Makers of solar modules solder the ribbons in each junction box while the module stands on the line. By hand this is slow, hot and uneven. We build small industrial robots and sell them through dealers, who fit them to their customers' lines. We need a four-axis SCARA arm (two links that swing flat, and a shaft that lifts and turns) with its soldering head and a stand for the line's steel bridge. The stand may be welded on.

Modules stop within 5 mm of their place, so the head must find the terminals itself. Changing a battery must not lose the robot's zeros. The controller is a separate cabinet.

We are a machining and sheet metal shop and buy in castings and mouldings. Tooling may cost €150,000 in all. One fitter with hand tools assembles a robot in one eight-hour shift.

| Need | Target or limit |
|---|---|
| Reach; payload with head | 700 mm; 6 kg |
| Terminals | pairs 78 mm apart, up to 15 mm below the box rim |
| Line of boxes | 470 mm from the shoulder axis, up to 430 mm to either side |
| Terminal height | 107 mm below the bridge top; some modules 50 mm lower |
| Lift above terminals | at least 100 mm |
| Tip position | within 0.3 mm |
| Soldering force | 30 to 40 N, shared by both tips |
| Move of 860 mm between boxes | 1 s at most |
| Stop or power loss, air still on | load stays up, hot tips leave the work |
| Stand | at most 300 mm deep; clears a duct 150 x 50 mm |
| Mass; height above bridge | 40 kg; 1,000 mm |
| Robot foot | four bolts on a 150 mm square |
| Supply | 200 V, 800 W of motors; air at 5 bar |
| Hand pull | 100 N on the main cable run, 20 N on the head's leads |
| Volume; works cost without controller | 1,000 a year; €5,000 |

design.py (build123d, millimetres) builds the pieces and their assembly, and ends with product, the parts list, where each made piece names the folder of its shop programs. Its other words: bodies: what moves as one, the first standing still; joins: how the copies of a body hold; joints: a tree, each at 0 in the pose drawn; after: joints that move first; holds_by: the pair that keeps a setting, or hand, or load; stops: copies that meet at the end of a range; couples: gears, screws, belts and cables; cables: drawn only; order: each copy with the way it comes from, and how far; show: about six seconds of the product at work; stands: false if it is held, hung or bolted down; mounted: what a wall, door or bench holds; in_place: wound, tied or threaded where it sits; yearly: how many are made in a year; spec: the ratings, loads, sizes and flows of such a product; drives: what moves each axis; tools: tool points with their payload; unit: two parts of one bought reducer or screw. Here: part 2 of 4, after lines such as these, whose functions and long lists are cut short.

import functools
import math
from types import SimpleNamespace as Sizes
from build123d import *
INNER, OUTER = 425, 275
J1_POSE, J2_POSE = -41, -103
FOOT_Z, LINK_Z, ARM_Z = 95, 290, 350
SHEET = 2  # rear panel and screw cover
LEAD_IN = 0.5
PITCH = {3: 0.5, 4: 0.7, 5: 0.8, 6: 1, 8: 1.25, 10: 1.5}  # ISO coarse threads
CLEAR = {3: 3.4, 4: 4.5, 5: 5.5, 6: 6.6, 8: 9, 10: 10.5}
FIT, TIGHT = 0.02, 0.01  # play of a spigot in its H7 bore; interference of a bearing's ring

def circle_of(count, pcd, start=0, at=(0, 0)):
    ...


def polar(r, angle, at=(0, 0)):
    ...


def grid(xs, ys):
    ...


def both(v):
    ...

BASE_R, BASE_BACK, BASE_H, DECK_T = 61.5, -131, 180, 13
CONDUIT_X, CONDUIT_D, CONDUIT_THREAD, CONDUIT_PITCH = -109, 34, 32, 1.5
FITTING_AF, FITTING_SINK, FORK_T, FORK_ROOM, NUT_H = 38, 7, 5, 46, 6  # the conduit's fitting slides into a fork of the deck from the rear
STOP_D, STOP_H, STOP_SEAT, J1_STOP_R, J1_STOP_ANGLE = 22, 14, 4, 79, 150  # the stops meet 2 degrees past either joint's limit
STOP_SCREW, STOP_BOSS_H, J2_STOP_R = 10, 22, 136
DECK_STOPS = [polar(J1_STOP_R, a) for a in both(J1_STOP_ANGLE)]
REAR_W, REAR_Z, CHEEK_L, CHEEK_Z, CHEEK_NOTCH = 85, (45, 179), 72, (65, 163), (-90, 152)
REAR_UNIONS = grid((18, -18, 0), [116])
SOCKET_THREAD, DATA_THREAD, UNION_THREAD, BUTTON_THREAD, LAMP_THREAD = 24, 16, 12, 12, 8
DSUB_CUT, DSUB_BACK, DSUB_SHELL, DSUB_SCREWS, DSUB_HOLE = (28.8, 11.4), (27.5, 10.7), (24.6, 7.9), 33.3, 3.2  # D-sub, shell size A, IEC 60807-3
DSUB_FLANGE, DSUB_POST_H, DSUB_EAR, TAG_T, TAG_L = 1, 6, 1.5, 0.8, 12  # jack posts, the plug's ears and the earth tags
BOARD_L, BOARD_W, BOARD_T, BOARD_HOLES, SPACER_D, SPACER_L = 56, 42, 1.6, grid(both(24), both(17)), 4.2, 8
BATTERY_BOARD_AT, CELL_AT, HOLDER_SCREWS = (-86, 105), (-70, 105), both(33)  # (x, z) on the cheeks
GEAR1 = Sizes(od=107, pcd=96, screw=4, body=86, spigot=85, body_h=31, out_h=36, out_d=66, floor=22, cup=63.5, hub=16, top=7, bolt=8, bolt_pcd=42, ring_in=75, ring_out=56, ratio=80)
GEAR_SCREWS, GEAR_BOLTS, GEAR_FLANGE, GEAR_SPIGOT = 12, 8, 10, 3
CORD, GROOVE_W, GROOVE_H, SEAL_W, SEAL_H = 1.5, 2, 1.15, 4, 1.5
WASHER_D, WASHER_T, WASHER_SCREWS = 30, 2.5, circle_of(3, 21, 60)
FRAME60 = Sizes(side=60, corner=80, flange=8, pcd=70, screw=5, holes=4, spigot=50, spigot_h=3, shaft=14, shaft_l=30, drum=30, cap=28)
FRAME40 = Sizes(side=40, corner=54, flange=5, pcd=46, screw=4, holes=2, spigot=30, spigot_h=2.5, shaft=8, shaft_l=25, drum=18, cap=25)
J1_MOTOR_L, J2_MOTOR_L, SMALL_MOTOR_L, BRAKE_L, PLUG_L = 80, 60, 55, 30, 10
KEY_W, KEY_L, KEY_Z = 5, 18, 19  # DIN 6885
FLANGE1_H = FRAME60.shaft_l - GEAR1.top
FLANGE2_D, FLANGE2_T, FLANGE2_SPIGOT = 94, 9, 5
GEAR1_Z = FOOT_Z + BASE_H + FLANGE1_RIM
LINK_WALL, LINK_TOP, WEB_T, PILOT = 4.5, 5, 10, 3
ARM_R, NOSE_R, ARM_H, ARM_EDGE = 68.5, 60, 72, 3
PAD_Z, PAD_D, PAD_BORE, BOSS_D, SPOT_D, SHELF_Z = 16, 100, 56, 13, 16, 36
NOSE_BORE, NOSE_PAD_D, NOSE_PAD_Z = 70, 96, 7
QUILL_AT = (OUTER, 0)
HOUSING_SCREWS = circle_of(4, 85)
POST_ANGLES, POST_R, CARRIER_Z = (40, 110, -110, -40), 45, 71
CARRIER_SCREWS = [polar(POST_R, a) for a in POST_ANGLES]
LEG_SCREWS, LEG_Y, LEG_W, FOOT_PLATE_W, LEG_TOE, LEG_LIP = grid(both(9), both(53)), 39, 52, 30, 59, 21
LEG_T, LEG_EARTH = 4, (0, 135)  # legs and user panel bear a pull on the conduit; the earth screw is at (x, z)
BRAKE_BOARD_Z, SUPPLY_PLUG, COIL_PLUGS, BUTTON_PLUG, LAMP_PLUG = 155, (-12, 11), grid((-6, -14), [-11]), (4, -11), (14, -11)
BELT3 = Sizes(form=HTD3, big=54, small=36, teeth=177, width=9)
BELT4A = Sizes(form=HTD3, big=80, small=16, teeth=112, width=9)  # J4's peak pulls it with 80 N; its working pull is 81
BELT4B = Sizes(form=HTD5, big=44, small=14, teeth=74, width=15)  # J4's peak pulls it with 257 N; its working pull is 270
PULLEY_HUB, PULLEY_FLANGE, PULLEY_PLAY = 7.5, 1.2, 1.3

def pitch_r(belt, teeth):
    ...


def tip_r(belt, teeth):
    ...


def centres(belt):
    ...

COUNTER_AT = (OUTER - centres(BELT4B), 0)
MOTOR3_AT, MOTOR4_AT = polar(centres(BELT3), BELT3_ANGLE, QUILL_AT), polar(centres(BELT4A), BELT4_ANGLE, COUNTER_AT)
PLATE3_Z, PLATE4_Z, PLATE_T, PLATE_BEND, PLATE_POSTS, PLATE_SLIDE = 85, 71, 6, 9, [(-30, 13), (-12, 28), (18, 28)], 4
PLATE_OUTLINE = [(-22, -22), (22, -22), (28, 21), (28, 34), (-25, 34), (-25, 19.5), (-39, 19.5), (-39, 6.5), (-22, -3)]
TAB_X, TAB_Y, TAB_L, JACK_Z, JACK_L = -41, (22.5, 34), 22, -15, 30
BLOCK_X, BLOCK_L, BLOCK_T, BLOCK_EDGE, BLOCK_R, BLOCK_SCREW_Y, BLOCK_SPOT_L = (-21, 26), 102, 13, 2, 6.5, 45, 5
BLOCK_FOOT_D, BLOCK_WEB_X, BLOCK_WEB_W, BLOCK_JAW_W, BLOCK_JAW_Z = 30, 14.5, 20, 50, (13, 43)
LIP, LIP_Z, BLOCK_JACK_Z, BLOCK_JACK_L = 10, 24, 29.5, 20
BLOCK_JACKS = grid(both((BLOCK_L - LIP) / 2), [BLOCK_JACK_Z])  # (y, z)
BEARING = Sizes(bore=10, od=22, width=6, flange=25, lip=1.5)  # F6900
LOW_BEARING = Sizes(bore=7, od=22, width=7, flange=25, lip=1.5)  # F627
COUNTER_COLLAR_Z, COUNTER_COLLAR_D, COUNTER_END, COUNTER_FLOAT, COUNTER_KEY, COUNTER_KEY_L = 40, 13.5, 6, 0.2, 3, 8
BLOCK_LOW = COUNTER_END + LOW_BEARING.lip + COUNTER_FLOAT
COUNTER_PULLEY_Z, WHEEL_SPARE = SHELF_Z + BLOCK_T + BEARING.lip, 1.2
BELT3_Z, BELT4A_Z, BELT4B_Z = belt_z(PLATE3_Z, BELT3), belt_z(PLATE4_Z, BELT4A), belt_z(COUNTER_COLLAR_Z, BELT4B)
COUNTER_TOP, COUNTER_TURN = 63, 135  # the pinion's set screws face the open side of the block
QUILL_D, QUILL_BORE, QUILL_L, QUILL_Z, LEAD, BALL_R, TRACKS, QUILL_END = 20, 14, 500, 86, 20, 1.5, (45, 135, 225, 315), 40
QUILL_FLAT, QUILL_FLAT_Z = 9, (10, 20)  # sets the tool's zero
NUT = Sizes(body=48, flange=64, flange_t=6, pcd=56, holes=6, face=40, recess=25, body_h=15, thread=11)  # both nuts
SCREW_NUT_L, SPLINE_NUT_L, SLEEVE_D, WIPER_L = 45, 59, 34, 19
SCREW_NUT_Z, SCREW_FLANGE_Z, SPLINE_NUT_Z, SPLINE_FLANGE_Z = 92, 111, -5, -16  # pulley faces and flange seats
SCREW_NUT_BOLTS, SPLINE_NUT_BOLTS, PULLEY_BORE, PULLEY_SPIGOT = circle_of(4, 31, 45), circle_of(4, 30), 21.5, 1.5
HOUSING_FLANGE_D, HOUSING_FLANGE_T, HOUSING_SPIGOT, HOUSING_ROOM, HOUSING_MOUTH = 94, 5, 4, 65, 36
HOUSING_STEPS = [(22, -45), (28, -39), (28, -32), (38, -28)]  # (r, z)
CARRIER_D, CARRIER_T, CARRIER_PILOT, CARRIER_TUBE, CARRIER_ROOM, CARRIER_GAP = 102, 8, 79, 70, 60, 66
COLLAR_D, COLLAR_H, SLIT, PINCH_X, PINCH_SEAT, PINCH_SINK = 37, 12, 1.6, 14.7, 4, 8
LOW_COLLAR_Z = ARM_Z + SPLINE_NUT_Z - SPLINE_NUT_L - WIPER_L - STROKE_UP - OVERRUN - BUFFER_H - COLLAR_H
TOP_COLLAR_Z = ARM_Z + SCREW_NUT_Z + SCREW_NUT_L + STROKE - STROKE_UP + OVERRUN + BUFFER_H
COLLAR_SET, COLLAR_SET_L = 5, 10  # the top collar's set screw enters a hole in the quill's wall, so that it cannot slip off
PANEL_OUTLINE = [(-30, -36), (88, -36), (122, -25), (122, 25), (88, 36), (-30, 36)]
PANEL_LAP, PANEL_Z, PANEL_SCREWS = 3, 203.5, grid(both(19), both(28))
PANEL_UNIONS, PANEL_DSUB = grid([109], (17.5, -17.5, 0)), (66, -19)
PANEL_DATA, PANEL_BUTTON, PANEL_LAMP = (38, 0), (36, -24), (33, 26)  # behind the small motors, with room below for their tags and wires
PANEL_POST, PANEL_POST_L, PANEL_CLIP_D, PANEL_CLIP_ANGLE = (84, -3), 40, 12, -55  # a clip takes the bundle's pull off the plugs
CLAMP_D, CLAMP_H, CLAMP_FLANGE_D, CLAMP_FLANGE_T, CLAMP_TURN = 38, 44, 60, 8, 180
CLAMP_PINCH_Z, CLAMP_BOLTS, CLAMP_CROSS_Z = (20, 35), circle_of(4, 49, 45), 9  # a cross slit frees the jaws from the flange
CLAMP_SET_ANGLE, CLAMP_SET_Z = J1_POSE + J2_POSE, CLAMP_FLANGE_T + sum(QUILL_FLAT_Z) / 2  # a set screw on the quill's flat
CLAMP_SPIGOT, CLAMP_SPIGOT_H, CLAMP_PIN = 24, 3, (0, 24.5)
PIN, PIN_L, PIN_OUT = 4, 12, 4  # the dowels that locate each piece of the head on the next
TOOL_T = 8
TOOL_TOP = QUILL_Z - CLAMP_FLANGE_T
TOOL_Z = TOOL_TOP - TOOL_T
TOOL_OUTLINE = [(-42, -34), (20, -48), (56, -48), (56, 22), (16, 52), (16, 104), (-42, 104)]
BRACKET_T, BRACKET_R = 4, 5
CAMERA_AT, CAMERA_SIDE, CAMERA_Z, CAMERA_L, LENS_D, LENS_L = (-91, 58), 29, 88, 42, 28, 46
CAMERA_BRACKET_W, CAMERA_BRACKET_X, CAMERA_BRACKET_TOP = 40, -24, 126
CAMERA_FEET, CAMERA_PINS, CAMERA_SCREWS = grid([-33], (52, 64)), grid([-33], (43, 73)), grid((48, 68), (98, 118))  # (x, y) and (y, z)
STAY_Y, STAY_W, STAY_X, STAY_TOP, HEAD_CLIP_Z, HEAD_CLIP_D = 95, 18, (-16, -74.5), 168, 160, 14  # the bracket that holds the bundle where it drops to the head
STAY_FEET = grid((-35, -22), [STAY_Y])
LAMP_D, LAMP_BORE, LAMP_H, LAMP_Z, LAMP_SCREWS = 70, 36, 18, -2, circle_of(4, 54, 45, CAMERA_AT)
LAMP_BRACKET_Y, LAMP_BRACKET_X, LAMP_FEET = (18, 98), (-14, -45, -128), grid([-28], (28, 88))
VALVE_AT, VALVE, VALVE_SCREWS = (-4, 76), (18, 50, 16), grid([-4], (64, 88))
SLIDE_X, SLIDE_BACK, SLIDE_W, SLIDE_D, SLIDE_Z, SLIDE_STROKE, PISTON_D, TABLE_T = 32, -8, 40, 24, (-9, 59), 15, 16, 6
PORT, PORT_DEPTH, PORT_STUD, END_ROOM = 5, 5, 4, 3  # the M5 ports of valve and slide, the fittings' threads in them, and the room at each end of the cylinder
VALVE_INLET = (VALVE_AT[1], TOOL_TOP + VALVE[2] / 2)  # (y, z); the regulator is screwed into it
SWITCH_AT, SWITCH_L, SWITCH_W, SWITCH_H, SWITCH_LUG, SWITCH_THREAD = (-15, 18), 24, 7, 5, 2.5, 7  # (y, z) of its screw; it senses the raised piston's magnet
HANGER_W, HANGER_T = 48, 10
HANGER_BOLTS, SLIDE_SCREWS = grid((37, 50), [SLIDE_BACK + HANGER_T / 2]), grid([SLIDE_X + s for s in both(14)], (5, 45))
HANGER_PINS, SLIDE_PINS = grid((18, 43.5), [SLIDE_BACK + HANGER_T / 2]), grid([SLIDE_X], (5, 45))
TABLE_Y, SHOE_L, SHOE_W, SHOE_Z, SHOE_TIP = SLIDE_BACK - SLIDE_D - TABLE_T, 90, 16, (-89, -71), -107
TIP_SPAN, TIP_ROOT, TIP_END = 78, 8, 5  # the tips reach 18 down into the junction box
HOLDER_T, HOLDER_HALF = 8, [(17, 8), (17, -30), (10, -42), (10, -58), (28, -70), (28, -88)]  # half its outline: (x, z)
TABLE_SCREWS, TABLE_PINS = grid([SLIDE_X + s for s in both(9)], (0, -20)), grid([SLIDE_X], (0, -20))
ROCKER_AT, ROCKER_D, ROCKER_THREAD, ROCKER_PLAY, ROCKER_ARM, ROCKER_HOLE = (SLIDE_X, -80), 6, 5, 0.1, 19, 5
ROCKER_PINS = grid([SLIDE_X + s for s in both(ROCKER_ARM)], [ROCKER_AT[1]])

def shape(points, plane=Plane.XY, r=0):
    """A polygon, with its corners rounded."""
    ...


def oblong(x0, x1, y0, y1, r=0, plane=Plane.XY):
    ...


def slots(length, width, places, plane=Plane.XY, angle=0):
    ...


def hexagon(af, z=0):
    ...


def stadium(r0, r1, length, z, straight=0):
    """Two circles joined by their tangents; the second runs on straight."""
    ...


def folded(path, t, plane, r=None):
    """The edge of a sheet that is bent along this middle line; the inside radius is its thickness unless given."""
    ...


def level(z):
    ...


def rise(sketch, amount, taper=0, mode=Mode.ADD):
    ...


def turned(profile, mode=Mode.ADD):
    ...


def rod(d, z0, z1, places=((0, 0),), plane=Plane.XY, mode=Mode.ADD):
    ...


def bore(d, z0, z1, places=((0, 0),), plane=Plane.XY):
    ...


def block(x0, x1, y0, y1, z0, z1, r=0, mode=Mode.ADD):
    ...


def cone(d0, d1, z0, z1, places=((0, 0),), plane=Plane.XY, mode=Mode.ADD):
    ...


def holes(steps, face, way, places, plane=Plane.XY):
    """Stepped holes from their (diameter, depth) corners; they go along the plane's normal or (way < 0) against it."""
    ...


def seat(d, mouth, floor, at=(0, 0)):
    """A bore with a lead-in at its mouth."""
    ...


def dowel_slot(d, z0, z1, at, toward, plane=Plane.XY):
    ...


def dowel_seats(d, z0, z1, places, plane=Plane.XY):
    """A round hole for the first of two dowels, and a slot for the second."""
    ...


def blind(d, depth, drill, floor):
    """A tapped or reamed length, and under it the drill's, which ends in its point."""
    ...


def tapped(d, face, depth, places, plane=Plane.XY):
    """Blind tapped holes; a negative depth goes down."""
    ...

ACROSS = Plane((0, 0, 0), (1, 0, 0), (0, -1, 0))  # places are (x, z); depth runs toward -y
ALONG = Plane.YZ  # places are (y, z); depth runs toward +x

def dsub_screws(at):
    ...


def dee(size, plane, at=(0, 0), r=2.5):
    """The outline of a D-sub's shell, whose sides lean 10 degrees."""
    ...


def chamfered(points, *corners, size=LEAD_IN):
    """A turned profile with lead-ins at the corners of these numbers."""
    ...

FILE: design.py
def make_user_panel():
    with BuildPart() as p:
        rise(shape(PANEL_OUTLINE, r=4), LEG_T)
        for d, places in ((CONDUIT_THREAD + 0.4, [(0, 0)]), (CLEAR[4], PANEL_SCREWS), (UNION_THREAD + 0.4, PANEL_UNIONS), (BUTTON_THREAD + 0.4, [PANEL_BUTTON]),
                          (LAMP_THREAD + 0.4, [PANEL_LAMP]), (DATA_THREAD + 0.4, [PANEL_DATA]), (3, dsub_screws(PANEL_DSUB)), (5, [PANEL_POST])):
            bore(d, 0, LEG_T, places)
        rise(dee(DSUB_CUT, Plane.XY, PANEL_DSUB), LEG_T, mode=Mode.SUBTRACT)
    return p.part


# ================================================================ belt drives
def tab_path():
    return [(PLATE_OUTLINE[2][0], PLATE_T / 2), (TAB_X, PLATE_T / 2), (TAB_X, -TAB_L)]


def make_stroke_motor_plate():
    with BuildPart() as p:
        rise(shape(PLATE_OUTLINE), PLATE_T)
        extrude(folded(tab_path(), PLATE_T, ACROSS.offset(-TAB_Y[0]), PLATE_BEND), TAB_Y[1] - TAB_Y[0], dir=(0, 1, 0))
        bore(FRAME40.spigot + 0.3, 0, PLATE_T)
        bore(FRAME40.screw, 0, PLATE_T, motor_holes(FRAME40))
        rise(slots(PLATE_SLIDE, CLEAR[5], PLATE_POSTS), PLATE_T, mode=Mode.SUBTRACT)
        bore(4, TAB_X - PLATE_T, TAB_X + PLATE_T, [(PLATE_POSTS[1][1], JACK_Z)], ALONG)
    return p.part


def make_roll_motor_plate():
    with BuildPart() as p:
        add(mirror(make_stroke_motor_plate(), Plane.XZ, mode=Mode.PRIVATE))
    return p.part


def toothed(belt, teeth, z=0, phase=0):
    """The section of an HTD pulley, or of the bar that it is cut from, with a groove at this angle."""
    tip, form = tip_r(belt, teeth), belt.form
    with BuildSketch(level(z)) as s:
        Circle(tip)
        with PolarLocations(tip - form.groove + form.groove_r + form.pitch / 2, teeth):
            SlotCenterToCenter(form.pitch, 2 * form.groove_r, mode=Mode.SUBTRACT)
        fillet([v for v in s.vertices() if math.hypot(v.X, v.Y) > tip - 0.01], form.tip)
    return s.sketch.rotate(Axis.Z, phase)


def pulley_bar(belt):
    return toothed(belt, belt.big, -ARM_H, 180 / belt.big)


def wheel(profile, belt):
    """A belt's large pulley, turned from toothed pulley bar."""
    turned([(r + 1 if r == tip_r(belt, belt.big) else r, z) for r, z in profile])
    rise(pulley_bar(belt), 3 * ARM_H, mode=Mode.INTERSECT)


def face_of(belt, z):
    return z - belt.width / 2 - WHEEL_SPARE, z + belt.width / 2 + WHEEL_SPARE


def screw_pulley_profile():
    (z0, z1), r, hub, spigot, hole = face_of(BELT3, BELT3_Z), tip_r(BELT3, BELT3.big), NUT.face / 2, (NUT.recess - FIT) / 2, PULLEY_BORE / 2
    return chamfered([(r, z0), (r, z1), (hub, z1), (hub, SCREW_NUT_Z), (spigot, SCREW_NUT_Z), (spigot, SCREW_NUT_Z + PULLEY_SPIGOT), (hole, SCREW_NUT_Z + PULLEY_SPIGOT), (hole, z0)], 5, size=0.3)


def make_screw_nut_pulley():
    with BuildPart() as p:
        wheel(screw_pulley_profile(), BELT3)
        bore(CLEAR[4], 0, SCREW_NUT_Z, SCREW_NUT_BOLTS)
    return p.part


def spline_pulley_profile():
    (z0, z1), r, hub, spigot, hole = face_of(BELT4B, BELT4B_Z), tip_r(BELT4B, BELT4B.big), NUT.face / 2, (NUT.recess - FIT) / 2, PULLEY_BORE / 2
    low = SPLINE_NUT_Z - PULLEY_SPIGOT
    return chamfered([(spigot, low), (spigot, SPLINE_NUT_Z), (hub, SPLINE_NUT_Z), (hub, z0), (r, z0), (r, z1), (hole, z1), (hole, low)], 0, size=0.3)


def make_spline_nut_pulley():
    with BuildPart() as p:
        wheel(spline_pulley_profile(), BELT4B)
        bore(CLEAR[4], SPLINE_NUT_Z - PULLEY_SPIGOT, ARM_H, SPLINE_NUT_BOLTS)
    return p.part


COUNTER_FACE = (COUNTER_PULLEY_Z + 0.7, COUNTER_TOP)
COUNTER_KEYWAY = BEARING.bore / 2 + 1.4  # DIN 6885


def counter_pulley_profile():
    (z0, z1), r, hub, hole = COUNTER_FACE, tip_r(BELT4A, BELT4A.big), COUNTER_COLLAR_D / 2 + 1, (BEARING.bore + TIGHT + FIT) / 2
    return chamfered([(hub, COUNTER_PULLEY_Z), (hub, z0), (r, z0), (r, z1), (hole, z1), (hole, COUNTER_PULLEY_Z)], 5, size=0.3)


def make_countershaft_pulley():
    with BuildPart() as p:
        wheel(counter_pulley_profile(), BELT4A)
        block(0, COUNTER_KEYWAY, *both(COUNTER_KEY / 2), COUNTER_PULLEY_Z, COUNTER_TOP, mode=Mode.SUBTRACT)
    return p.part


SHAFT_FLAT, COUNTER_KEY_Z, COUNTER_KEY_X = FRAME40.shaft / 2 - 0.5, 57, BEARING.bore / 2 - 1.8
COUNTER_FLAT_Z = (COUNTER_COLLAR_Z - PULLEY_HUB + 0.5, COUNTER_COLLAR_Z - 1)


def countershaft_profile():
    low, end, collar, journal = (LOW_BEARING.bore + TIGHT / 2) / 2, (FRAME40.shaft - FIT) / 2, COUNTER_COLLAR_D / 2, (BEARING.bore + TIGHT) / 2
    step, seat_z, top = COUNTER_END + LOW_BEARING.width, COUNTER_PULLEY_Z - BEARING.width, COUNTER_TOP - 0.3
    return chamfered([(low, COUNTER_END), (low, step), (end, step), (end, COUNTER_COLLAR_Z), (collar, COUNTER_COLLAR_Z), (collar, seat_z), (journal, seat_z), (journal, top), (0, top), (0, COUNTER_END)], 0, 7)


def make_countershaft():
    with BuildPart() as p:
        turned(countershaft_profile())
        block(SHAFT_FLAT, FRAME40.shaft, *both(FRAME40.shaft), *COUNTER_FLAT_Z, mode=Mode.SUBTRACT)
        extrude(slots(COUNTER_KEY_L - COUNTER_KEY, COUNTER_KEY, [(0, COUNTER_KEY_Z)], ALONG.offset(COUNTER_KEY_X), 90), COUNTER_KEY, dir=(1, 0, 0), mode=Mode.SUBTRACT)
        tapped(3, COUNTER_TOP - 0.3, -8, [(0, 0)])
    return p.part


def block_bar():
    return oblong(*BLOCK_X, *both(BLOCK_L / 2), BLOCK_EDGE, level(SHELF_Z))


def block_foot():
    """Round the lower bearing, and on to the web."""
    with BuildSketch(level(BLOCK_LOW)) as s:
        Circle(BLOCK_FOOT_D / 2)
        add(oblong(0, BLOCK_X[1], *both(BLOCK_WEB_W / 2), BLOCK_EDGE))
        fillet([v for v in s.vertices() if abs(math.hypot(v.X, v.Y) - BLOCK_FOOT_D / 2) < 0.01 and abs(abs(v.Y) - BLOCK_WEB_W / 2) < 0.01], BLOCK_R)
    return s.sketch


def block_lip(y):
    return oblong(BLOCK_X[0], BLOCK_X[0] + LIP, y - LIP / 2, y + LIP / 2, BLOCK_EDGE, level(LIP_Z))


def block_jaw():
    return oblong(*both(BLOCK_JAW_W / 2), *BLOCK_JAW_Z, BLOCK_R, ALONG.offset(BLOCK_X[0]))


def make_countershaft_block():
    top = SHELF_Z + BLOCK_T
    with BuildPart() as p:
        rise(block_bar(), BLOCK_T)
        rise(block_foot(), SHELF_Z - BLOCK_LOW)
        for y, z in BLOCK_JACKS:
            rise(block_lip(y), SHELF_Z - LIP_Z)
        extrude(block_jaw(), BLOCK_WEB_X - BLOCK_X[0], dir=(1, 0, 0), mode=Mode.SUBTRACT)
        bore(4, BLOCK_X[0], BLOCK_X[0] + LIP, BLOCK_JACKS, ALONG)
        seat(BEARING.od + FIT, top, SHELF_Z)
        seat(LOW_BEARING.od + FIT, BLOCK_LOW, SHELF_Z)
        rise(slots(PLATE_SLIDE, CLEAR[5], grid([0], both(BLOCK_SCREW_Y))), top, mode=Mode.SUBTRACT)
    return p.part


# ================================================================ quill
def housing_profile():
    body, spigot, room, low = HOUSING_STEPS[-1][0], (NOSE_BORE - FIT) / 2, HOUSING_ROOM / 2, SPLINE_FLANGE_Z - NUT.body_h - 2
    return chamfered([*HOUSING_STEPS, (body, -HOUSING_FLANGE_T), (HOUSING_FLANGE_D / 2, -HOUSING_FLANGE_T), (HOUSING_FLANGE_D / 2, 0), (spigot, 0), (spigot, HOUSING_SPIGOT),
                      (room, HOUSING_SPIGOT), (room, SPLINE_FLANGE_Z), (NUT.body / 2, SPLINE_FLANGE_Z), (NUT.body / 2, low), (HOUSING_MOUTH / 2, low), (HOUSING_MOUTH / 2, HOUSING_STEPS[0][1])], 5, 6, 8, 11, 14)


NUT_SCREWS = circle_of(NUT.holes, NUT.pcd, 30)


def make_spline_nut_housing():
    with BuildPart() as p:
        turned(housing_profile())
        bore(CLEAR[4], -HOUSING_FLANGE_T, 0, HOUSING_SCREWS)
        tapped(4, SPLINE_FLANGE_Z, -7.2, NUT_SCREWS)
    return p.part


def carrier_profile():
    pilot, low, neck = (CARRIER_PILOT - 2 * FIT) / 2, CARRIER_Z - PILOT + 0.5, SCREW_FLANGE_Z - NUT.body_h + 2
    return chamfered([(pilot, low), (pilot, CARRIER_Z), (CARRIER_D / 2, CARRIER_Z), (CARRIER_D / 2, CARRIER_Z + CARRIER_T), (CARRIER_TUBE / 2, CARRIER_Z + CARRIER_T), (CARRIER_TUBE / 2, SCREW_FLANGE_Z),
                      (NUT.body / 2, SCREW_FLANGE_Z), (NUT.body / 2, neck), (CARRIER_ROOM / 2, neck), (CARRIER_ROOM / 2, low)], 0, 5, 6)


CARRIER_GAP_TOP = CARRIER_Z + CARRIER_T + 1


def make_nut_carrier():
    with BuildPart() as p:
        turned(carrier_profile())
        block(-CARRIER_D, 0, *both(CARRIER_GAP / 2), 0, CARRIER_GAP_TOP, 6, Mode.SUBTRACT)
        bore(CLEAR[5], CARRIER_Z, CARRIER_Z + CARRIER_T, CARRIER_SCREWS)
        tapped(4, SCREW_FLANGE_Z, -7.2, NUT_SCREWS)
    return p.part


def pinch(heights, top):
    """A slit toward +x, and the holes of the screws that draw it shut from +y."""
    block(0, CLAMP_FLANGE_D, *both(SLIT / 2), *both(top), mode=Mode.SUBTRACT)
    places = grid([PINCH_X], heights)
    bore(PINCH_SINK, -PINCH_SEAT, -CLAMP_D, places, ACROSS)
    bore(CLEAR[4], 0, -PINCH_SEAT, places, ACROSS)
    bore(4, 0, CLAMP_D, places, ACROSS)


def collar_profile():
    return chamfered([(COLLAR_D / 2, 0), (COLLAR_D / 2, COLLAR_H), (QUILL_D / 2, COLLAR_H), (QUILL_D / 2, 0)], 0, 1, 2)


def toward_flat(z):
    """In a collar or the clamp: z points out of the quill's side that has the flat."""
    return Plane((0, 0, z), (*polar(1, CLAMP_SET_ANGLE + 90), 0), (*polar(1, CLAMP_SET_ANGLE), 0))


def make_stop_collar():
    with BuildPart() as p:
        turned(collar_profile())
        pinch([COLLAR_H / 2], COLLAR_H)
        bore(COLLAR_SET, 0, COLLAR_D, plane=toward_flat(COLLAR_H / 2))
    return p.part


# ================================================================ head
def clamp_profile():
    spigot, flange, hub, way = (CLAMP_SPIGOT - FIT) / 2, CLAMP_FLANGE_D / 2, CLAMP_D / 2, QUILL_BORE / 2
    return chamfered([(spigot, -CLAMP_SPIGOT_H), (spigot, 0), (flange, 0), (flange, CLAMP_FLANGE_T), (hub, CLAMP_FLANGE_T), (hub, CLAMP_H), (QUILL_D / 2, CLAMP_H),
                      (QUILL_D / 2, CLAMP_FLANGE_T), (way, CLAMP_FLANGE_T), (way, -CLAMP_SPIGOT_H)], 0, 3, 5, 6)


CLAMP_SET = toward_flat(CLAMP_SET_Z)
TOOL_PINS = [(-CLAMP_PIN[0], -CLAMP_PIN[1]), *CAMERA_PINS]  # stand up from the tool plate; the slide bracket's hang from it


def make_tool_clamp():
    with BuildPart() as p:
        turned(clamp_profile())
        pinch(CLAMP_PINCH_Z, CLAMP_H)
        block(0, CLAMP_D, *both(CLAMP_D), CLAMP_CROSS_Z, CLAMP_CROSS_Z + SLIT, mode=Mode.SUBTRACT)
        bore(4, 0, CLAMP_D, plane=CLAMP_SET)
        bore(CLEAR[4], 0, CLAMP_FLANGE_T, CLAMP_BOLTS)
        dowel_slot(PIN, 0, CLAMP_FLANGE_T, CLAMP_PIN, (0, 0))
    return p.part


def make_tool_plate():
    with BuildPart() as p:
        rise(shape(TOOL_OUTLINE, r=4), TOOL_T)
        for d, places in ((CLAMP_SPIGOT, [(0, 0)]), (4, CLAMP_BOLTS + CAMERA_FEET + LAMP_FEET + STAY_FEET), (3, VALVE_SCREWS), (CLEAR[5], HANGER_BOLTS), (PIN, TOOL_PINS + HANGER_PINS)):
            bore(d, 0, TOOL_T, places)
    return p.part


def camera_path():
    x, z = CAMERA_AT[0] + (CAMERA_SIDE + BRACKET_T) / 2, TOOL_TOP + BRACKET_T / 2
    return [(CAMERA_BRACKET_X, z), (x, z), (x, CAMERA_BRACKET_TOP)]


def bent_camera_bracket():
    with BuildPart() as p:
        extrude(folded(camera_path(), BRACKET_T, ACROSS.offset(-CAMERA_AT[1]), BRACKET_R), CAMERA_BRACKET_W / 2, both=True)
        bore(CLEAR[4], TOOL_TOP, TOOL_TOP + BRACKET_T, CAMERA_FEET)
        bore(CLEAR[3], CAMERA_AT[0], CAMERA_BRACKET_X, CAMERA_SCREWS, ALONG)
    return p.part


def make_camera_bracket():
    with BuildPart() as p:
        add(bent_camera_bracket())
        dowel_seats(PIN, TOOL_TOP, TOOL_TOP + BRACKET_T, CAMERA_PINS)
    return p.part


def stay_path():
    z = TOOL_TOP + BRACKET_T / 2
    return [(STAY_X[0], z), (STAY_X[1], z), (STAY_X[1], STAY_TOP)]


def make_cable_bracket():
    with BuildPart() as p:
        extrude(folded(stay_path(), BRACKET_T, ACROSS.offset(-STAY_Y), BRACKET_R), STAY_W / 2, both=True)
        bore(CLEAR[4], TOOL_TOP, TOOL_TOP + BRACKET_T, STAY_FEET)
        bore(CLEAR[5], STAY_X[1] - BRACKET_T, STAY_X[0], [(STAY_Y, HEAD_CLIP_Z)], ALONG)
    return p.part


def lamp_path():
    (near, upright, far), top, low = LAMP_BRACKET_X, TOOL_Z - BRACKET_T / 2, LAMP_Z + BRACKET_T / 2
    return [(near, top), (upright, top), (upright, low), (far, low)]


def make_lamp_bracket():
    with BuildPart() as p:
        extrude(folded(lamp_path(), BRACKET_T, ACROSS.offset(-LAMP_BRACKET_Y[0]), BRACKET_R), LAMP_BRACKET_Y[1] - LAMP_BRACKET_Y[0], dir=(0, 1, 0))
        bore(CLEAR[4], TOOL_Z - BRACKET_T, TOOL_Z, LAMP_FEET)
        bore(LAMP_BORE, LAMP_Z, LAMP_Z + BRACKET_T, [CAMERA_AT])
        bore(CLEAR[3], LAMP_Z, LAMP_Z + BRACKET_T, LAMP_SCREWS)
    return p.part


def make_slide_bracket():
    with BuildPart() as p:
        block(SLIDE_X - HANGER_W / 2, SLIDE_X + HANGER_W / 2, SLIDE_BACK, SLIDE_BACK + HANGER_T, SLIDE_Z[0], TOOL_Z)
        bore(CLEAR[4], *both(HANGER_W), SLIDE_SCREWS, ACROSS)
        bore(PIN, *both(HANGER_W), SLIDE_PINS, ACROSS)
        tapped(5, TOOL_Z, -13.5, HANGER_BOLTS)
        holes(blind(PIN + FIT, PIN_OUT + 1, PIN - 0.2, PIN_OUT + 2), TOOL_Z, -1, HANGER_PINS[1:])
        dowel_slot(PIN, TOOL_Z - PIN_OUT - 1, TOOL_Z, *HANGER_PINS)
    return p.part


def make_shoe_holder():
    outline = [(SLIDE_X + x, z) for x, z in HOLDER_HALF] + [(SLIDE_X - x, z) for x, z in HOLDER_HALF[::-1]]
    with BuildPart() as p:
        rise(shape(outline, r=3), HOLDER_T)
        for d, places in ((CLEAR[4], TABLE_SCREWS), (PIN, TABLE_PINS + ROCKER_PINS), (ROCKER_THREAD, [ROCKER_AT])):
            bore(d, 0, HOLDER_T, places)
    return p.part


# ================================================================ bought units, to their catalogue sizes
def thread(d, a, b, male=False, pitch=None):
    return {"male": male, "d": d, "pitch": pitch or PITCH[d], "from": list(a), "to": list(b)}


def threads(d, places, z0, z1, plane=Plane.XY):
    return [thread(d, plane.from_local_coords((*p, z0)), plane.from_local_coords((*p, z1))) for p in places]


def motor_holes(frame):
    return circle_of(frame.holes, frame.pcd, 45)


def servo_can(frame, z0, z1, flange=0):
    """A length of a servo's body, relieved for its screws, with a plug at the back."""
    half = frame.side / 2
    block(-half, half, -half, half, z0, z1, 2)
    rod(frame.corner, z0, z1, mode=Mode.INTERSECT)
    for angle in range(45, 360, 90):
        rise(slots(half, 2 * frame.screw + 0.5, [polar((frame.pcd + half) / 2, angle)], level(z0), angle), z1 - flange - z0, mode=Mode.SUBTRACT)
    block(-half - PLUG_L, -half, -7, 7, z0 + 4, z0 + 20, 1.5)


@functools.cache
def servo_stator(size, length):
    frame = {60: FRAME60, 40: FRAME40}[size]
    with BuildPart() as p:
        servo_can(frame, -length, 0, frame.flange)
        rod(frame.spigot - FIT, 0, frame.spigot_h)
        bore(frame.drum + 1, -length + 6, -frame.flange - 2)
        bore(frame.shaft + 0.06, -length, frame.spigot_h)
        bore(CLEAR[frame.screw], -frame.flange, 0, circle_of(4, frame.pcd, 45))
    return p.part


@functools.cache
def servo_rotor(size, length):
    frame = {60: FRAME60, 40: FRAME40}[size]
    with BuildPart() as p:
        rod(frame.shaft - FIT, -length + 0.5, frame.shaft_l - LEAD_IN)
        cone(frame.shaft - FIT, frame.shaft - 1, frame.shaft_l - LEAD_IN, frame.shaft_l)
        rod(frame.drum, -length + 6.1, -frame.flange - 2.1)
        if frame is FRAME60:
            extrude(slots(KEY_L - KEY_W, KEY_W, [(0, KEY_Z)], ALONG.offset(frame.shaft / 2 - 3), 90), KEY_W, dir=(1, 0, 0), mode=Mode.SUBTRACT)
            bore(4, frame.shaft_l - 12, frame.shaft_l)
        else:
            block(SHAFT_FLAT, frame.shaft, *both(frame.shaft), frame.spigot_h + 1, frame.shaft_l, mode=Mode.SUBTRACT)
    return p.part


def servo_end(frame, length):
    """An encoder or a brake on a servo's tail."""
    with BuildPart() as p:
        servo_can(frame, -length, 0)
    return p.part


def key(width, length):
    with BuildPart() as p:
        extrude(slots(length - width, width, [(0, 0)], ALONG, 90), width, dir=(1, 0, 0))
    return p.part


def roller_track(gear, play):
    r, z, h = gear.out_d / 2 + 0.25, (gear.floor + gear.body_h - SEAL_H) / 2, (gear.body_h - SEAL_H - gear.floor) / 2 - 0.5 + play
    return [(r - h, z), (r, z - h), (r + h, z), (r, z + h)]


def ring_groove(d, face, way):
    r = (d + CORD) / 2
    turned([(r - GROOVE_W / 2, face), (r + GROOVE_W / 2, face), (r + GROOVE_W / 2, face + way * GROOVE_H), (r - GROOVE_W / 2, face + way * GROOVE_H)], Mode.SUBTRACT)


SPLINE_H = 7  # of the circular spline above the mounting face

def gear_housing(gear):
    with BuildPart() as p:
        rod(gear.od, 0, GEAR_FLANGE)
        rod(gear.body, GEAR_FLANGE, gear.body_h)
        bore(gear.spigot - FIT, 0, SPLINE_H)
        bore(gear.out_d + 0.5, 0, gear.body_h)
        turned(roller_track(gear, 0), Mode.SUBTRACT)
        bore(gear.out_d + 2 * SEAL_W, gear.body_h - SEAL_H, gear.body_h)
        bore(CLEAR[4] if gear is GEAR1 else gear.screw, 0, GEAR_FLANGE, circle_of(GEAR_SCREWS, gear.pcd))
    return p.part


def gear_rollers(gear):
    with BuildPart() as p:
        turned(roller_track(gear, 0))
    return p.part


def gear_seal(gear):
    lip, rim, low, top = gear.out_d / 2, gear.out_d / 2 + SEAL_W, gear.body_h - SEAL_H, gear.body_h
    with BuildPart() as p:
        turned([(rim, low), (rim, top), (lip + 1, top), (lip, low + 0.5), (lip, low), (lip + 1.2, top - 0.6), (rim - 1, top - 0.6), (rim - 1, low)])
    return p.part


def gear_circular_spline(gear):
    with BuildPart() as p:
        rod(gear.spigot - FIT, -GEAR_SPIGOT, SPLINE_H)
        bore(gear.cup + 0.1, -GEAR_SPIGOT, SPLINE_H)
        ring_groove(gear.ring_in, -GEAR_SPIGOT, 1)
    return p.part


def gear_flexspline(gear):
    with BuildPart() as p:
        rod(gear.cup, -GEAR_SPIGOT + 0.5, gear.floor - 1)
        bore(gear.cup - 1.2, -GEAR_SPIGOT, gear.floor - 2)
        rod(0.63 * gear.cup, gear.floor - 2.5, gear.floor)
    return p.part


def gear_output(gear):
    with BuildPart() as p:
        rod(gear.out_d - FIT, gear.floor, gear.out_h)
        turned(roller_track(gear, 0.05), Mode.SUBTRACT)
        bore(gear.bolt, gear.floor, gear.out_h, circle_of(GEAR_BOLTS, gear.bolt_pcd))
        ring_groove(gear.ring_out, gear.out_h, -1)
    return p.part


def gear_generator(gear):
    with BuildPart() as p:
        rod(gear.cup - 1.3, -GEAR_SPIGOT + 1, gear.top)
        rod(WASHER_D - 2, -gear.hub, 0)
        bore(FRAME60.shaft, -gear.hub, gear.top)
        block(0, FRAME60.shaft / 2 + 2.3, *both(KEY_W / 2), -gear.hub, gear.top, mode=Mode.SUBTRACT)
        bore(3, gear.top - 10, gear.top, WASHER_SCREWS)
    return p.part


def o_ring(d, cord=CORD):
    with BuildPart() as p:
        Torus((d + cord) / 2, cord / 2)
    return p.part


def make_quill():
    """Hollow, with a helical ball groove and four straight ones."""
    r, sunk = QUILL_D / 2, QUILL_D / 2 + 0.5
    with BuildPart() as turn:
        rod(QUILL_D, 0, LEAD)
        for start in (-LEAD / 2, LEAD / 2):
            path = Edge.make_helix(LEAD, LEAD, sunk, (0, 0, start))
            add(Solid.sweep(Face(Wire.make_circle(BALL_R, Plane(path @ 0, z_dir=path % 0))), path, is_frenet=True), mode=Mode.SUBTRACT)
        bore(2 * BALL_R, -1, LEAD + 1, [polar(sunk, a) for a in TRACKS])
        bore(QUILL_BORE, 0, LEAD)
    with BuildPart() as end:
        rod(QUILL_D, 0, QUILL_END + LEAD)
        bore(2 * BALL_R, -1, QUILL_L, [polar(sunk, a) for a in TRACKS])
        bore(QUILL_BORE, 0, QUILL_L)
        block(-QUILL_D, -QUILL_FLAT, -r, r, *QUILL_FLAT_Z, mode=Mode.SUBTRACT)
    with BuildPart() as top:
        add(turn.part.moved(Location((0, 0, QUILL_L - LEAD))))
        bore(COLLAR_SET + 0.1, -QUILL_D, 0, [(0, TOP_COLLAR_Z + COLLAR_H / 2 - QUILL_Z)], ALONG)
    turns = [turn.part.moved(Location((0, 0, z))) for z in range(QUILL_END + LEAD, QUILL_L - LEAD, LEAD)]
    return end.part.fuse(*turns, top.part, glue=True)


def nut_race(z, play):
    r = NUT.face / 2
    return [(r - 1, z - 3 - play), (r + 1.5 + play, z - 3 - play), (r + 1.5 + play, z + 3 + play), (r - 1, z + 3 + play)]


def make_nut_bearing():
    """The flanged outer ring of either nut's support bearing, from its flange's seat."""
    with BuildPart() as p:
        rod(NUT.body - FIT, -NUT.body_h, 0)
        rod(NUT.flange, 0, NUT.flange_t)
        bore(NUT.face + 0.1, -NUT.body_h, NUT.flange_t)
        turned(nut_race(-5, 0.04), Mode.SUBTRACT)
        bore(CLEAR[4], 0, NUT.flange_t, NUT_SCREWS)
    return p.part


def make_screw_nut():
    with BuildPart() as p:
        rod(NUT.face, 0, SCREW_NUT_L)
        turned(nut_race(SCREW_FLANGE_Z - SCREW_NUT_Z - 5, 0))
        bore(QUILL_D + 0.06, 0, SCREW_NUT_L)
        bore(NUT.recess, 0, PULLEY_SPIGOT + 0.5)
        bore(4, 0, NUT.thread + 1, SCREW_NUT_BOLTS)
    return p.part


def make_spline_nut():
    shoulder = SPLINE_FLANGE_Z - SPLINE_NUT_Z - NUT.body_h
    with BuildPart() as p:
        rod(NUT.face, shoulder, 0)
        rod(SLEEVE_D, -SPLINE_NUT_L, shoulder)
        turned(nut_race(SPLINE_FLANGE_Z - SPLINE_NUT_Z - 5, 0))
        bore(QUILL_D + 0.06, -SPLINE_NUT_L, 0)
        rod(2 * BALL_R - 0.06, -SPLINE_NUT_L + 4, -4, [polar(QUILL_D / 2 + 0.5, a) for a in TRACKS])  # rows of balls
        bore(NUT.recess, -PULLEY_SPIGOT - 0.5, 0)
        bore(4, -NUT.thread - 1, 0, SPLINE_NUT_BOLTS)
    return p.part


def ring(od, bore_d, height):
    with BuildPart() as p:
        rod(od, 0, height)
        bore(bore_d, 0, height)
    return p.part


def belt_run(belt, angle):
    """The belt's lie from its large pulley: the runs' slant and length, and where the first tooth stands."""
    r1, r2 = pitch_r(belt, belt.big), pitch_r(belt, belt.small)
    slant = math.asin((r1 - r2) / centres(belt))
    first = (math.pi / 2 - slant - math.radians(180 / belt.big - angle)) * r1 % belt.form.pitch
    return r1, r2, slant, centres(belt) * math.cos(slant), first


def timing_belt(belt, angle):
    r1, r2, a, run, first = belt_run(belt, angle)
    form, span, wrap = belt.form, centres(belt), r2 * (math.pi - 2 * a)

    def point(s, h):  # s along the loop, h outside the pitch line
        s %= belt.teeth * form.pitch
        if s < run:
            return (r1 + h) * math.sin(a) + s * math.cos(a), (r1 + h) * math.cos(a) - s * math.sin(a)
        if s < run + wrap:
            return polar(r2 + h, 90 - math.degrees(a + (s - run) / r2), (span, 0))
        s -= run + wrap
        if s < run:
            return span + (r2 + h) * math.sin(a) - s * math.cos(a), -(r2 + h) * math.cos(a) - s * math.sin(a)
        return polar(r1 + h, math.degrees(a - (s - run) / r1) - 90)

    tooth = [(-u, d) for u, d in form.tooth[::-1]] + form.tooth
    with BuildPart() as p:
        rise(stadium(r1 + form.back, r2 + form.back, span, -belt.width / 2), belt.width)
        rise(shape([point(first + k * form.pitch + u, -form.land - d) for k in range(belt.teeth) for u, d in tooth], level(-belt.width / 2)), belt.width, mode=Mode.SUBTRACT)
    return p.part


def small_pulley(belt, angle, turn=0):
    """Flanged, hanging from the end of its hub; its teeth meet the belt's when it is placed with this turn."""
    r1, r2, a, run, first = belt_run(belt, angle)
    top = -PULLEY_HUB - PULLEY_FLANGE
    low = top - belt.width - PULLEY_PLAY
    with BuildPart() as p:
        rod(2 * FRAME40.shaft, -PULLEY_HUB, 0)
        rise(toothed(belt, belt.small, low, angle - turn + 90 - math.degrees(a + (first - run) / r2)), top - low)
        for z in (top, low - PULLEY_FLANGE):
            rod(2 * tip_r(belt, belt.small) + 4, z, z + PULLEY_FLANGE)
        bore(FRAME40.shaft, low - PULLEY_FLANGE, 0)
        bore(4, 0, FRAME40.shaft, [(0, -PULLEY_HUB / 2)], ALONG)
        bore(4, 0, -FRAME40.shaft, [(0, -PULLEY_HUB / 2)], ACROSS)
    return p.part


def flanged_bearing(size, outer):
    """One of its rings, flange up."""
    r, w = (size.bore + size.od) / 4, size.width
    race = lambda g: [(r - 1.1 + g, 0), (r - 1.1 + g, 2 - g), (r + 1 + g, 2 - g), (r + 1 + g, w - 2 + g), (r - 1.1 + g, w - 2 + g), (r - 1.1 + g, w)]
    with BuildPart() as p:
        if outer:
            turned([(r + 1.2, 0), *[(max(x, r + 0.5), z) for x, z in race(0.03)[1:-1]], (r + 1.2, w), (size.flange / 2, w), (size.flange / 2, w - size.lip), (size.od / 2, w - size.lip), (size.od / 2, 0)])
        else:
            turned([*race(0), (size.bore / 2, w), (size.bore / 2, 0)])
    return p.part


def post(length, af, d, stud, tapped_depth):
    with BuildPart() as p:
        rise(hexagon(af), length)
        rod(d, -stud, 0)
        bore(d, length - tapped_depth, length)
    return p.part


def make_arm_stop():
    head, hole = 8.1, CLEAR[STOP_SCREW] / 2
    with BuildPart() as p:
        turned(chamfered([(STOP_D / 2, 0), (STOP_D / 2, STOP_H), (head, STOP_H), (head, STOP_SEAT), (hole, STOP_SEAT), (hole, 0)], 1))
    return p.part


def bulkhead(d, depth, af, collar, body, height, way=0):
    """What is screwed into a panel: a thread below it, a collar and a body above, and a way through."""
    with BuildPart() as p:
        rod(d, -depth, 0)
        rise(hexagon(af), collar)
        rod(body, collar, height)
        if way:
            bore(way, -depth, height)
    return p.part


def air_union(tube):
    """Its collets and seals take one size of tube."""
    return bulkhead(UNION_THREAD, UNION_DEPTH, 14, 4, 11, UNION_H, tube)


SOLDER_TAGS, SOLDER_TAG_L = grid(both(2.5), [0]), 5


def with_tags(d, depth, af, body, height):
    """A button or lamp, with the two solder tags on its rear."""
    with BuildPart() as p:
        add(bulkhead(d, depth, af, 2, body, height))
        for x, y in SOLDER_TAGS:
            block(x - 0.25, x + 0.25, y - 1, y + 1, -depth - SOLDER_TAG_L, -depth)
    return p.part


def panel_nut(d, af, height):
    with BuildPart() as p:
        rise(hexagon(af, -height), height)
        bore(d, -height, 0)
    return p.part


SOCKET_COLLAR, SOCKET_H, SOCKET_DEPTH, SOCKET_NUT, PLUG_H, FITTING_H, FITTING_DEPTH, UNION_H, UNION_DEPTH = 3, 14, 16, 4, 46, 38, 12, 14, 14
DATA_H, DATA_DEPTH, DATA_SCREW, DATA_PLUG_H, DSUB_DEPTH, BUTTON_DEPTH, LAMP_DEPTH, POST_STUD = 12, 10, 6, 26, 9, 18, 18, 8

# The leads in the conduit, by diameter, as they lie round the user cable
HARNESS, USER_CABLE, LANE_R = {"data": 5.5, "air 1": 6, "J2 encoder": 4, "J2 power": 5, "J3 encoder": 4, "brakes": 3, "J3 power": 5, "earth": 3, "J4 encoder": 4, "J4 power": 5, "air 3": 4, "air 2": 6}, 7.5, 10


def lanes():
    """Each lead's diameter and place."""
    sizes = list(HARNESS.values())
    ring_of = {name: (d, polar(LANE_R, 360 * (sum(sizes[:k]) + (d - sizes[0]) / 2) / sum(sizes))) for k, (name, d) in enumerate(HARNESS.items())}
    return {**ring_of, "user": (USER_CABLE, (0, 0))}


def make_conduit_fitting():
    """With a slit insert that grips each lead."""
    with BuildPart() as p:
        add(bulkhead(CONDUIT_THREAD, FITTING_DEPTH, FITTING_AF, FITTING_SINK, FITTING_AF - 0.2, FITTING_H), rotation=(0, 0, 30))
        bore(27, -FITTING_DEPTH + 5, FITTING_H)
        for d, place in lanes().values():
            bore(d + 0.1, -FITTING_DEPTH, 0, [place])
    return p.part


PLUG_THREAD_Z = (SOCKET_NUT + 1, SOCKET_DEPTH - SHEET)


def make_cable_plug():
    mouth, floor = PLUG_THREAD_Z
    with BuildPart() as p:
        turned([(SOCKET_THREAD / 2, mouth), (14.5, mouth), (14.5, 20), (12, 22), (12, 36), (8, PLUG_H), (0, PLUG_H), (0, floor), (SOCKET_THREAD / 2, floor)])
    return p.part


def make_data_socket():
    with BuildPart() as p:
        add(bulkhead(DATA_THREAD, DATA_DEPTH, 19, 3, 14, DATA_H))
        bore(12, -DATA_DEPTH, DATA_SCREW + 1 - DATA_DEPTH)
    return p.part


def make_data_plug():
    with BuildPart() as p:
        turned([(0, -DATA_SCREW), (6, -DATA_SCREW), (6, 0), (7.5, 0), (7.5, 9), (6.5, 10), (6.5, 20), (4.5, DATA_PLUG_H), (0, DATA_PLUG_H)])
    return p.part


def make_user_socket():
    with BuildPart() as p:
        block(*both(19.6), *both(6.25), 0, DSUB_FLANGE, 1)
        rise(dee(DSUB_SHELL, level(DSUB_FLANGE)), DSUB_POST_H)
        rise(dee(DSUB_BACK, level(-DSUB_DEPTH)), DSUB_DEPTH)
        bore(DSUB_HOLE, 0, DSUB_FLANGE, dsub_screws((0, 0)))
    return p.part


def make_user_plug():
    ears = DSUB_FLANGE + DSUB_POST_H
    with BuildPart() as p:
        block(*both(13.4), *both(7), DSUB_FLANGE + 0.5, 22, 2)
        block(*both(19.6), *both(6.25), ears, ears + DSUB_EAR, 1)
        rise(dee([size + 0.2 for size in DSUB_SHELL], Plane.XY), ears + 0.5, mode=Mode.SUBTRACT)
        bore(DSUB_HOLE, ears, ears + DSUB_EAR, dsub_screws((0, 0)))
    return p.part


CLIP_W, CLIP_WALL, CLIP_LEGS, CLIP_REACH = 12, 2.3, 1.6, 7.5


def clip_axis(d):
    """The (x, z) of the bundle in a P-clip."""
    return -d / 2 - CLIP_REACH, d / 2 + CLIP_WALL


def p_clip(d):
    """From its screw; the bundle runs along y."""
    with BuildPart() as p:
        block(clip_axis(d)[0], CLIP_W / 2, *both(CLIP_W / 2), 0, CLIP_LEGS, 3)
        rod(d + 2 * CLIP_WALL - 0.2, *both(CLIP_W / 2 + 1), [clip_axis(d)], ACROSS)
        bore(d, *both(CLIP_W), [clip_axis(d)], ACROSS)
        bore(5.3, 0, CLIP_LEGS)
    return p.part


CELL_D, CELL_L, HOLDER_FLOOR = 14.5, 50.5, 3


def make_cell_holder():
    """Its ends are low, to let the cell's lead out."""
    with BuildPart() as p:
        block(*both(9), *both(CELL_L / 2 + 3), 0, HOLDER_FLOOR + 12, 1)
        block(*both(CELL_D / 2), *both(CELL_L), HOLDER_FLOOR + 4, 20, mode=Mode.SUBTRACT)
        rise(slots(2 * HOLDER_SCREWS[1], 9, [(0, 0)], angle=90), HOLDER_FLOOR)
        block(*both(CELL_D / 2), *both(CELL_L / 2), HOLDER_FLOOR, 20, mode=Mode.SUBTRACT)
        bore(CLEAR[3], 0, HOLDER_FLOOR, grid([0], HOLDER_SCREWS))
    return p.part


def make_cell():
    with BuildPart() as p:
        rod(CELL_D, *both(CELL_L / 2), [(0, HOLDER_FLOOR + CELL_D / 2)], ACROSS)
    return p.part


def make_earth_tag():
    with BuildPart() as p:
        rod(8, 0, TAG_T)
        block(-2, 2, 0, TAG_L, 0, TAG_T)
        bore(4.3, 0, TAG_T)
    return p.part


CAMERA_FACE, VALVE_SIDE, SLIDE_SIDES = CAMERA_AT[0] + CAMERA_SIDE / 2, VALVE_AT[0] + VALVE[0] / 2, [SLIDE_X + s for s in both(SLIDE_W / 2)]


def make_camera():
    x, y, h = *CAMERA_AT, CAMERA_SIDE / 2
    with BuildPart() as p:
        block(x - h, x + h, y - h, y + h, CAMERA_Z, CAMERA_Z + CAMERA_L, 2)
        rod(10, CAMERA_Z + CAMERA_L, CAMERA_Z + CAMERA_L + 12, [CAMERA_AT])
        bore(25.4, CAMERA_Z, CAMERA_Z + 5, [CAMERA_AT])  # C mount
        bore(3, CAMERA_FACE - 6, CAMERA_FACE, CAMERA_SCREWS, ALONG)
    return p.part


def make_lens():
    r = LENS_D / 2
    with BuildPart() as p:
        turned([(0, 4), (12.7, 4), (12.7, 0), (r, 0), (r, -12), (r - 1, -13), (r - 1, -20), (r, -21), (r, -LENS_L), (r - 3, -LENS_L), (r - 3, 3 - LENS_L), (0, 3 - LENS_L)])
    return p.part


def make_ring_lamp():
    with BuildPart() as p:
        rod(LAMP_D, LAMP_Z - LAMP_H, LAMP_Z, [CAMERA_AT])
        bore(LAMP_BORE, LAMP_Z - LAMP_H, LAMP_Z, [CAMERA_AT])
        cone(LAMP_D - 6, LAMP_BORE, LAMP_Z - LAMP_H, LAMP_Z - LAMP_H + 7, [CAMERA_AT], mode=Mode.SUBTRACT)
        bore(3, LAMP_Z - 7, LAMP_Z, LAMP_SCREWS)
    return p.part


def make_valve():
    (x, y), (w, l, h) = VALVE_AT, VALVE
    with BuildPart() as p:
        block(x - w / 2, x + w / 2, y - l / 2, y + l / 2, TOOL_TOP, TOOL_TOP + h, 1.5)
        bore(PORT, VALVE_SIDE - PORT_DEPTH, VALVE_SIDE, [VALVE_INLET], ALONG)
        bore(CLEAR[3], TOOL_TOP, TOOL_TOP + h, VALVE_SCREWS)
    return p.part


def air_elbow(size):
    """A regulator or speed controller, from the face that it is screwed into; its arm swivels, and takes a tube from +x."""
    arm_at = [(0, size.arm_z)]
    with BuildPart() as p:
        rod(PORT, -PORT_STUD, 0)
        rise(hexagon(8), 3)
        rod(size.body, 3, size.body_l)
        rod(size.knob, size.body_l, size.body_l + size.knob_l)
        rod(size.arm, 0, size.arm_l, arm_at, ALONG)
        bore(size.tube, size.body / 2 + 1, size.arm_l, arm_at, ALONG)
        bore(2, 0, size.arm_l, arm_at, ALONG)
        bore(2, -PORT_STUD, size.arm_z + 0.5)
    return p.part


def make_slide_switch():
    """From its screw; its lead leaves along x."""
    with BuildPart() as p:
        block(-4, SWITCH_L, *both(SWITCH_W / 2), 0, SWITCH_H, 1)
        block(-4, 4, *both(SWITCH_W), SWITCH_LUG, SWITCH_H, mode=Mode.SUBTRACT)
        bore(CLEAR[3], 0, SWITCH_LUG)
    return p.part


PISTON_AT, PISTON_Z = (SLIDE_X, SLIDE_BACK - SLIDE_D / 2), (12, 22)
AIR_PORTS = grid([PISTON_AT[1] + 2], (PISTON_Z[1] + SLIDE_STROKE + END_ROOM / 2, PISTON_Z[0] - END_ROOM / 2))
GUIDES = grid([SLIDE_X + s for s in both(14)], [PISTON_AT[1] - 4])


def make_air_slide():
    """Body and table each have a round and an oblong dowel hole, and the slide is ordered so."""
    with BuildPart() as p:
        block(SLIDE_X - SLIDE_W / 2, SLIDE_X + SLIDE_W / 2, SLIDE_BACK - SLIDE_D, SLIDE_BACK, *SLIDE_Z, 2)
        bore(PISTON_D, PISTON_Z[0], PISTON_Z[1] + SLIDE_STROKE, [PISTON_AT])
        bore(6.06, SLIDE_Z[0], PISTON_Z[1] + SLIDE_STROKE, [PISTON_AT, *GUIDES])
        bore(4, -SLIDE_BACK, -SLIDE_BACK + 8, SLIDE_SCREWS, ACROSS)
        dowel_seats(PIN, -SLIDE_BACK, -SLIDE_BACK + PIN_OUT + 1, SLIDE_PINS, ACROSS)
        bore(PISTON_D - 4, PISTON_Z[0] - END_ROOM, PISTON_Z[1] + SLIDE_STROKE + END_ROOM, [PISTON_AT])
        bore(PORT, SLIDE_SIDES[0], SLIDE_SIDES[0] + PORT_DEPTH, AIR_PORTS, ALONG)
        bore(2, SLIDE_SIDES[0], SLIDE_X - 4, AIR_PORTS, ALONG)
        bore(3, SLIDE_SIDES[1] - SWITCH_THREAD, SLIDE_SIDES[1], [SWITCH_AT], ALONG)
    return p.part


def make_air_slide_table():
    x0, x1, low = SLIDE_X - SLIDE_W / 2, SLIDE_X + SLIDE_W / 2, SLIDE_Z[0] - SLIDE_STROKE - 1
    with BuildPart() as p:
        block(x0, x1, TABLE_Y, SLIDE_BACK - 2, low - TABLE_T, low)
        block(x0, x1, TABLE_Y, TABLE_Y + TABLE_T - 0.5, low, SLIDE_Z[1] - SLIDE_STROKE - 10)
        rod(6, low, PISTON_Z[0], [PISTON_AT, *GUIDES])
        rod(PISTON_D - 0.06, *PISTON_Z, [PISTON_AT])
        bore(4, -TABLE_Y - TABLE_T + 0.5, -TABLE_Y, TABLE_SCREWS, ACROSS)
        dowel_seats(PIN, -TABLE_Y - TABLE_T + 0.5, -TABLE_Y, TABLE_PINS, ACROSS)
    return p.part


def make_soldering_shoe():
    y = TABLE_Y + SHOE_W / 2
    with BuildPart() as p:
        block(SLIDE_X - SHOE_L / 2, SLIDE_X + SHOE_L / 2, TABLE_Y + ROCKER_PLAY, TABLE_Y + SHOE_W - ROCKER_PLAY, *SHOE_Z, 2)
        cone(TIP_END, TIP_ROOT, SHOE_TIP, SHOE_Z[0], grid([SLIDE_X + s for s in both(TIP_SPAN / 2)], [y]))
        bore(ROCKER_D + 0.03, -TABLE_Y - SHOE_W, -TABLE_Y, [ROCKER_AT], ACROSS)
        bore(ROCKER_HOLE, -TABLE_Y - PIN_OUT - 1, -TABLE_Y, ROCKER_PINS, ACROSS)
    return p.part


ROCKER_THREAD_Z = (-2.4, -9.5)


def make_rocker_screw():
    """ISO 7379, from the end of its shoulder."""
    with BuildPart() as p:
        rod(ROCKER_THREAD, ROCKER_THREAD_Z[1], ROCKER_THREAD_Z[0])
        rod(3.9, ROCKER_THREAD_Z[0], 0)
        rod(ROCKER_D - FIT, 0, SHOE_W)
        rod(10, SHOE_W, SHOE_W + 4.5)
        rise(hexagon(3, SHOE_W + 2), 2.5, mode=Mode.SUBTRACT)
    return p.part


@functools.cache
def screw(kind, d, length):
    """ISO 4762 cap, ISO 7380 button head or ISO 4026 set screw."""
    r, tip = d / 2, 0.6 * PITCH[d]
    shank = [(0, -length), (r - tip, -length), (r, tip - length), (r, 0)]
    if kind == "ISO4762":
        head, top = {3: 5.5, 4: 7, 5: 8.5, 6: 10, 8: 13, 10: 16}[d] / 2, d
        profile, af = [(head, 0), (head, 0.9 * top), (0.9 * head, top), (0, top)], {3: 2.5, 4: 3, 5: 4, 6: 5, 8: 6, 10: 8}[d]
    elif kind == "ISO7380":
        head, top = 0.95 * d, 0.55 * d
        profile, af = [(head, 0), (head, 0.15 * top), (0.9 * head, 0.4 * top), (0.45 * head, top), (0, top)], {3: 2, 4: 2.5}[d]
    else:
        profile, top, af = [(0, 0)], 0, d / 2
    with BuildPart() as p:
        turned(shank + profile)
        rise(hexagon(af, top - 0.45 * d), d, mode=Mode.SUBTRACT)
    return p.part


def dowel_pin(d, length):
    with BuildPart() as p:
        turned(chamfered([(0, 0), (d / 2, 0), (d / 2, length), (0, length)], 1, 2, size=0.1 * d))
    return p.part


# ================================================================ places
FLIP = Rot(180, 0, 0)
BRIDGE = Pos(0, 0, -SHOE_TIP)  # the shoe's tips stand on the work, at z = 0
BASE = BRIDGE * Pos(0, 0, FOOT_Z)
LINK = BRIDGE * Pos(0, 0, LINK_Z) * Rot(0, 0, J1_POSE)
ARM = LINK * Pos(INNER, 0, ARM_Z - LINK_Z) * Rot(0, 0, J2_POSE)
NOSE = ARM * Pos(*QUILL_AT)
HEAD = BRIDGE * Pos(NOSE.position.X, NOSE.position.Y, 0)
SHOULDER_GEAR, SHOULDER_OUT = BRIDGE * Pos(0, 0, GEAR1_Z), LINK * Pos(0, 0, GEAR1_Z - LINK_Z)
ELBOW_GEAR, ELBOW_OUT = ARM * FLIP, LINK * Pos(INNER, 0, ARM_Z - LINK_Z) * FLIP
MOTOR1, MOTOR2 = SHOULDER_GEAR * Pos(0, 0, -FLANGE1_H), ARM * Pos(0, 0, PAD_Z + FLANGE2_T) * FLIP
PLATE3, PLATE4 = ARM * Pos(*MOTOR3_AT, PLATE3_Z), ARM * Pos(*MOTOR4_AT, PLATE4_Z)
MOTOR3, MOTOR4 = PLATE3 * Pos(0, 0, PLATE_T) * FLIP, PLATE4 * Pos(0, 0, PLATE_T) * FLIP
COUNTER = ARM * Pos(*COUNTER_AT)
COUNTERSHAFT = COUNTER * Rot(0, 0, COUNTER_TURN)
PANEL = ARM * Pos(0, 0, PANEL_Z + LEG_T)
REAR = BASE * Location(Plane((BASE_BACK - SHEET, 0, 0), (0, -1, 0), (-1, 0, 0)))  # on the rear panel, z out of it
TO_X, TO_Y, FROM_X, FROM_Y = Rot(0, 90, 0), Rot(-90, 0, 0), Rot(0, -90, 0), Rot(90, 0, 0)  # turn z to +x, +y, -x, -y
BATTERY_BOARD = BASE * Location(Plane((BATTERY_BOARD_AT[0], REAR_W / 2 - SPACER_L, BATTERY_BOARD_AT[1]), (0, 0, 1), (0, -1, 0)))
BRAKE_BOARD = ARM * Location(Plane((0, LEG_Y + LEG_T / 2 - SPACER_L, BRAKE_BOARD_Z), (0, 0, 1), (0, -1, 0)))
CELL = BASE * Pos(CELL_AT[0], SPACER_L - REAR_W / 2, CELL_AT[1]) * TO_Y
CLAMP = HEAD * Pos(0, 0, TOOL_TOP) * Rot(0, 0, CLAMP_TURN)
COLLARS = [HEAD * Pos(0, 0, z) * Rot(0, 0, CLAMP_TURN) for z in (LOW_COLLAR_Z, TOP_COLLAR_Z)]
PULLEYS = [PLATE3, PLATE4, COUNTERSHAFT * Pos(0, 0, COUNTER_COLLAR_Z)]
TOP_BEARING_AT, LOW_BEARING_AT = COUNTER * Pos(0, 0, COUNTER_PULLEY_Z - BEARING.width), COUNTER * Pos(0, 0, COUNTER_END + LOW_BEARING.width) * FLIP
STOPS = [*(BASE * Pos(*p, BASE_H) for p in DECK_STOPS), LINK * Pos(J1_STOP_R, 0) * FLIP, ARM * Pos(J2_STOP_R, 0) * FLIP]
UNIONS = [REAR * Pos(-y, z) for y, z in REAR_UNIONS] + [PANEL * Pos(*p) for p in PANEL_UNIONS]
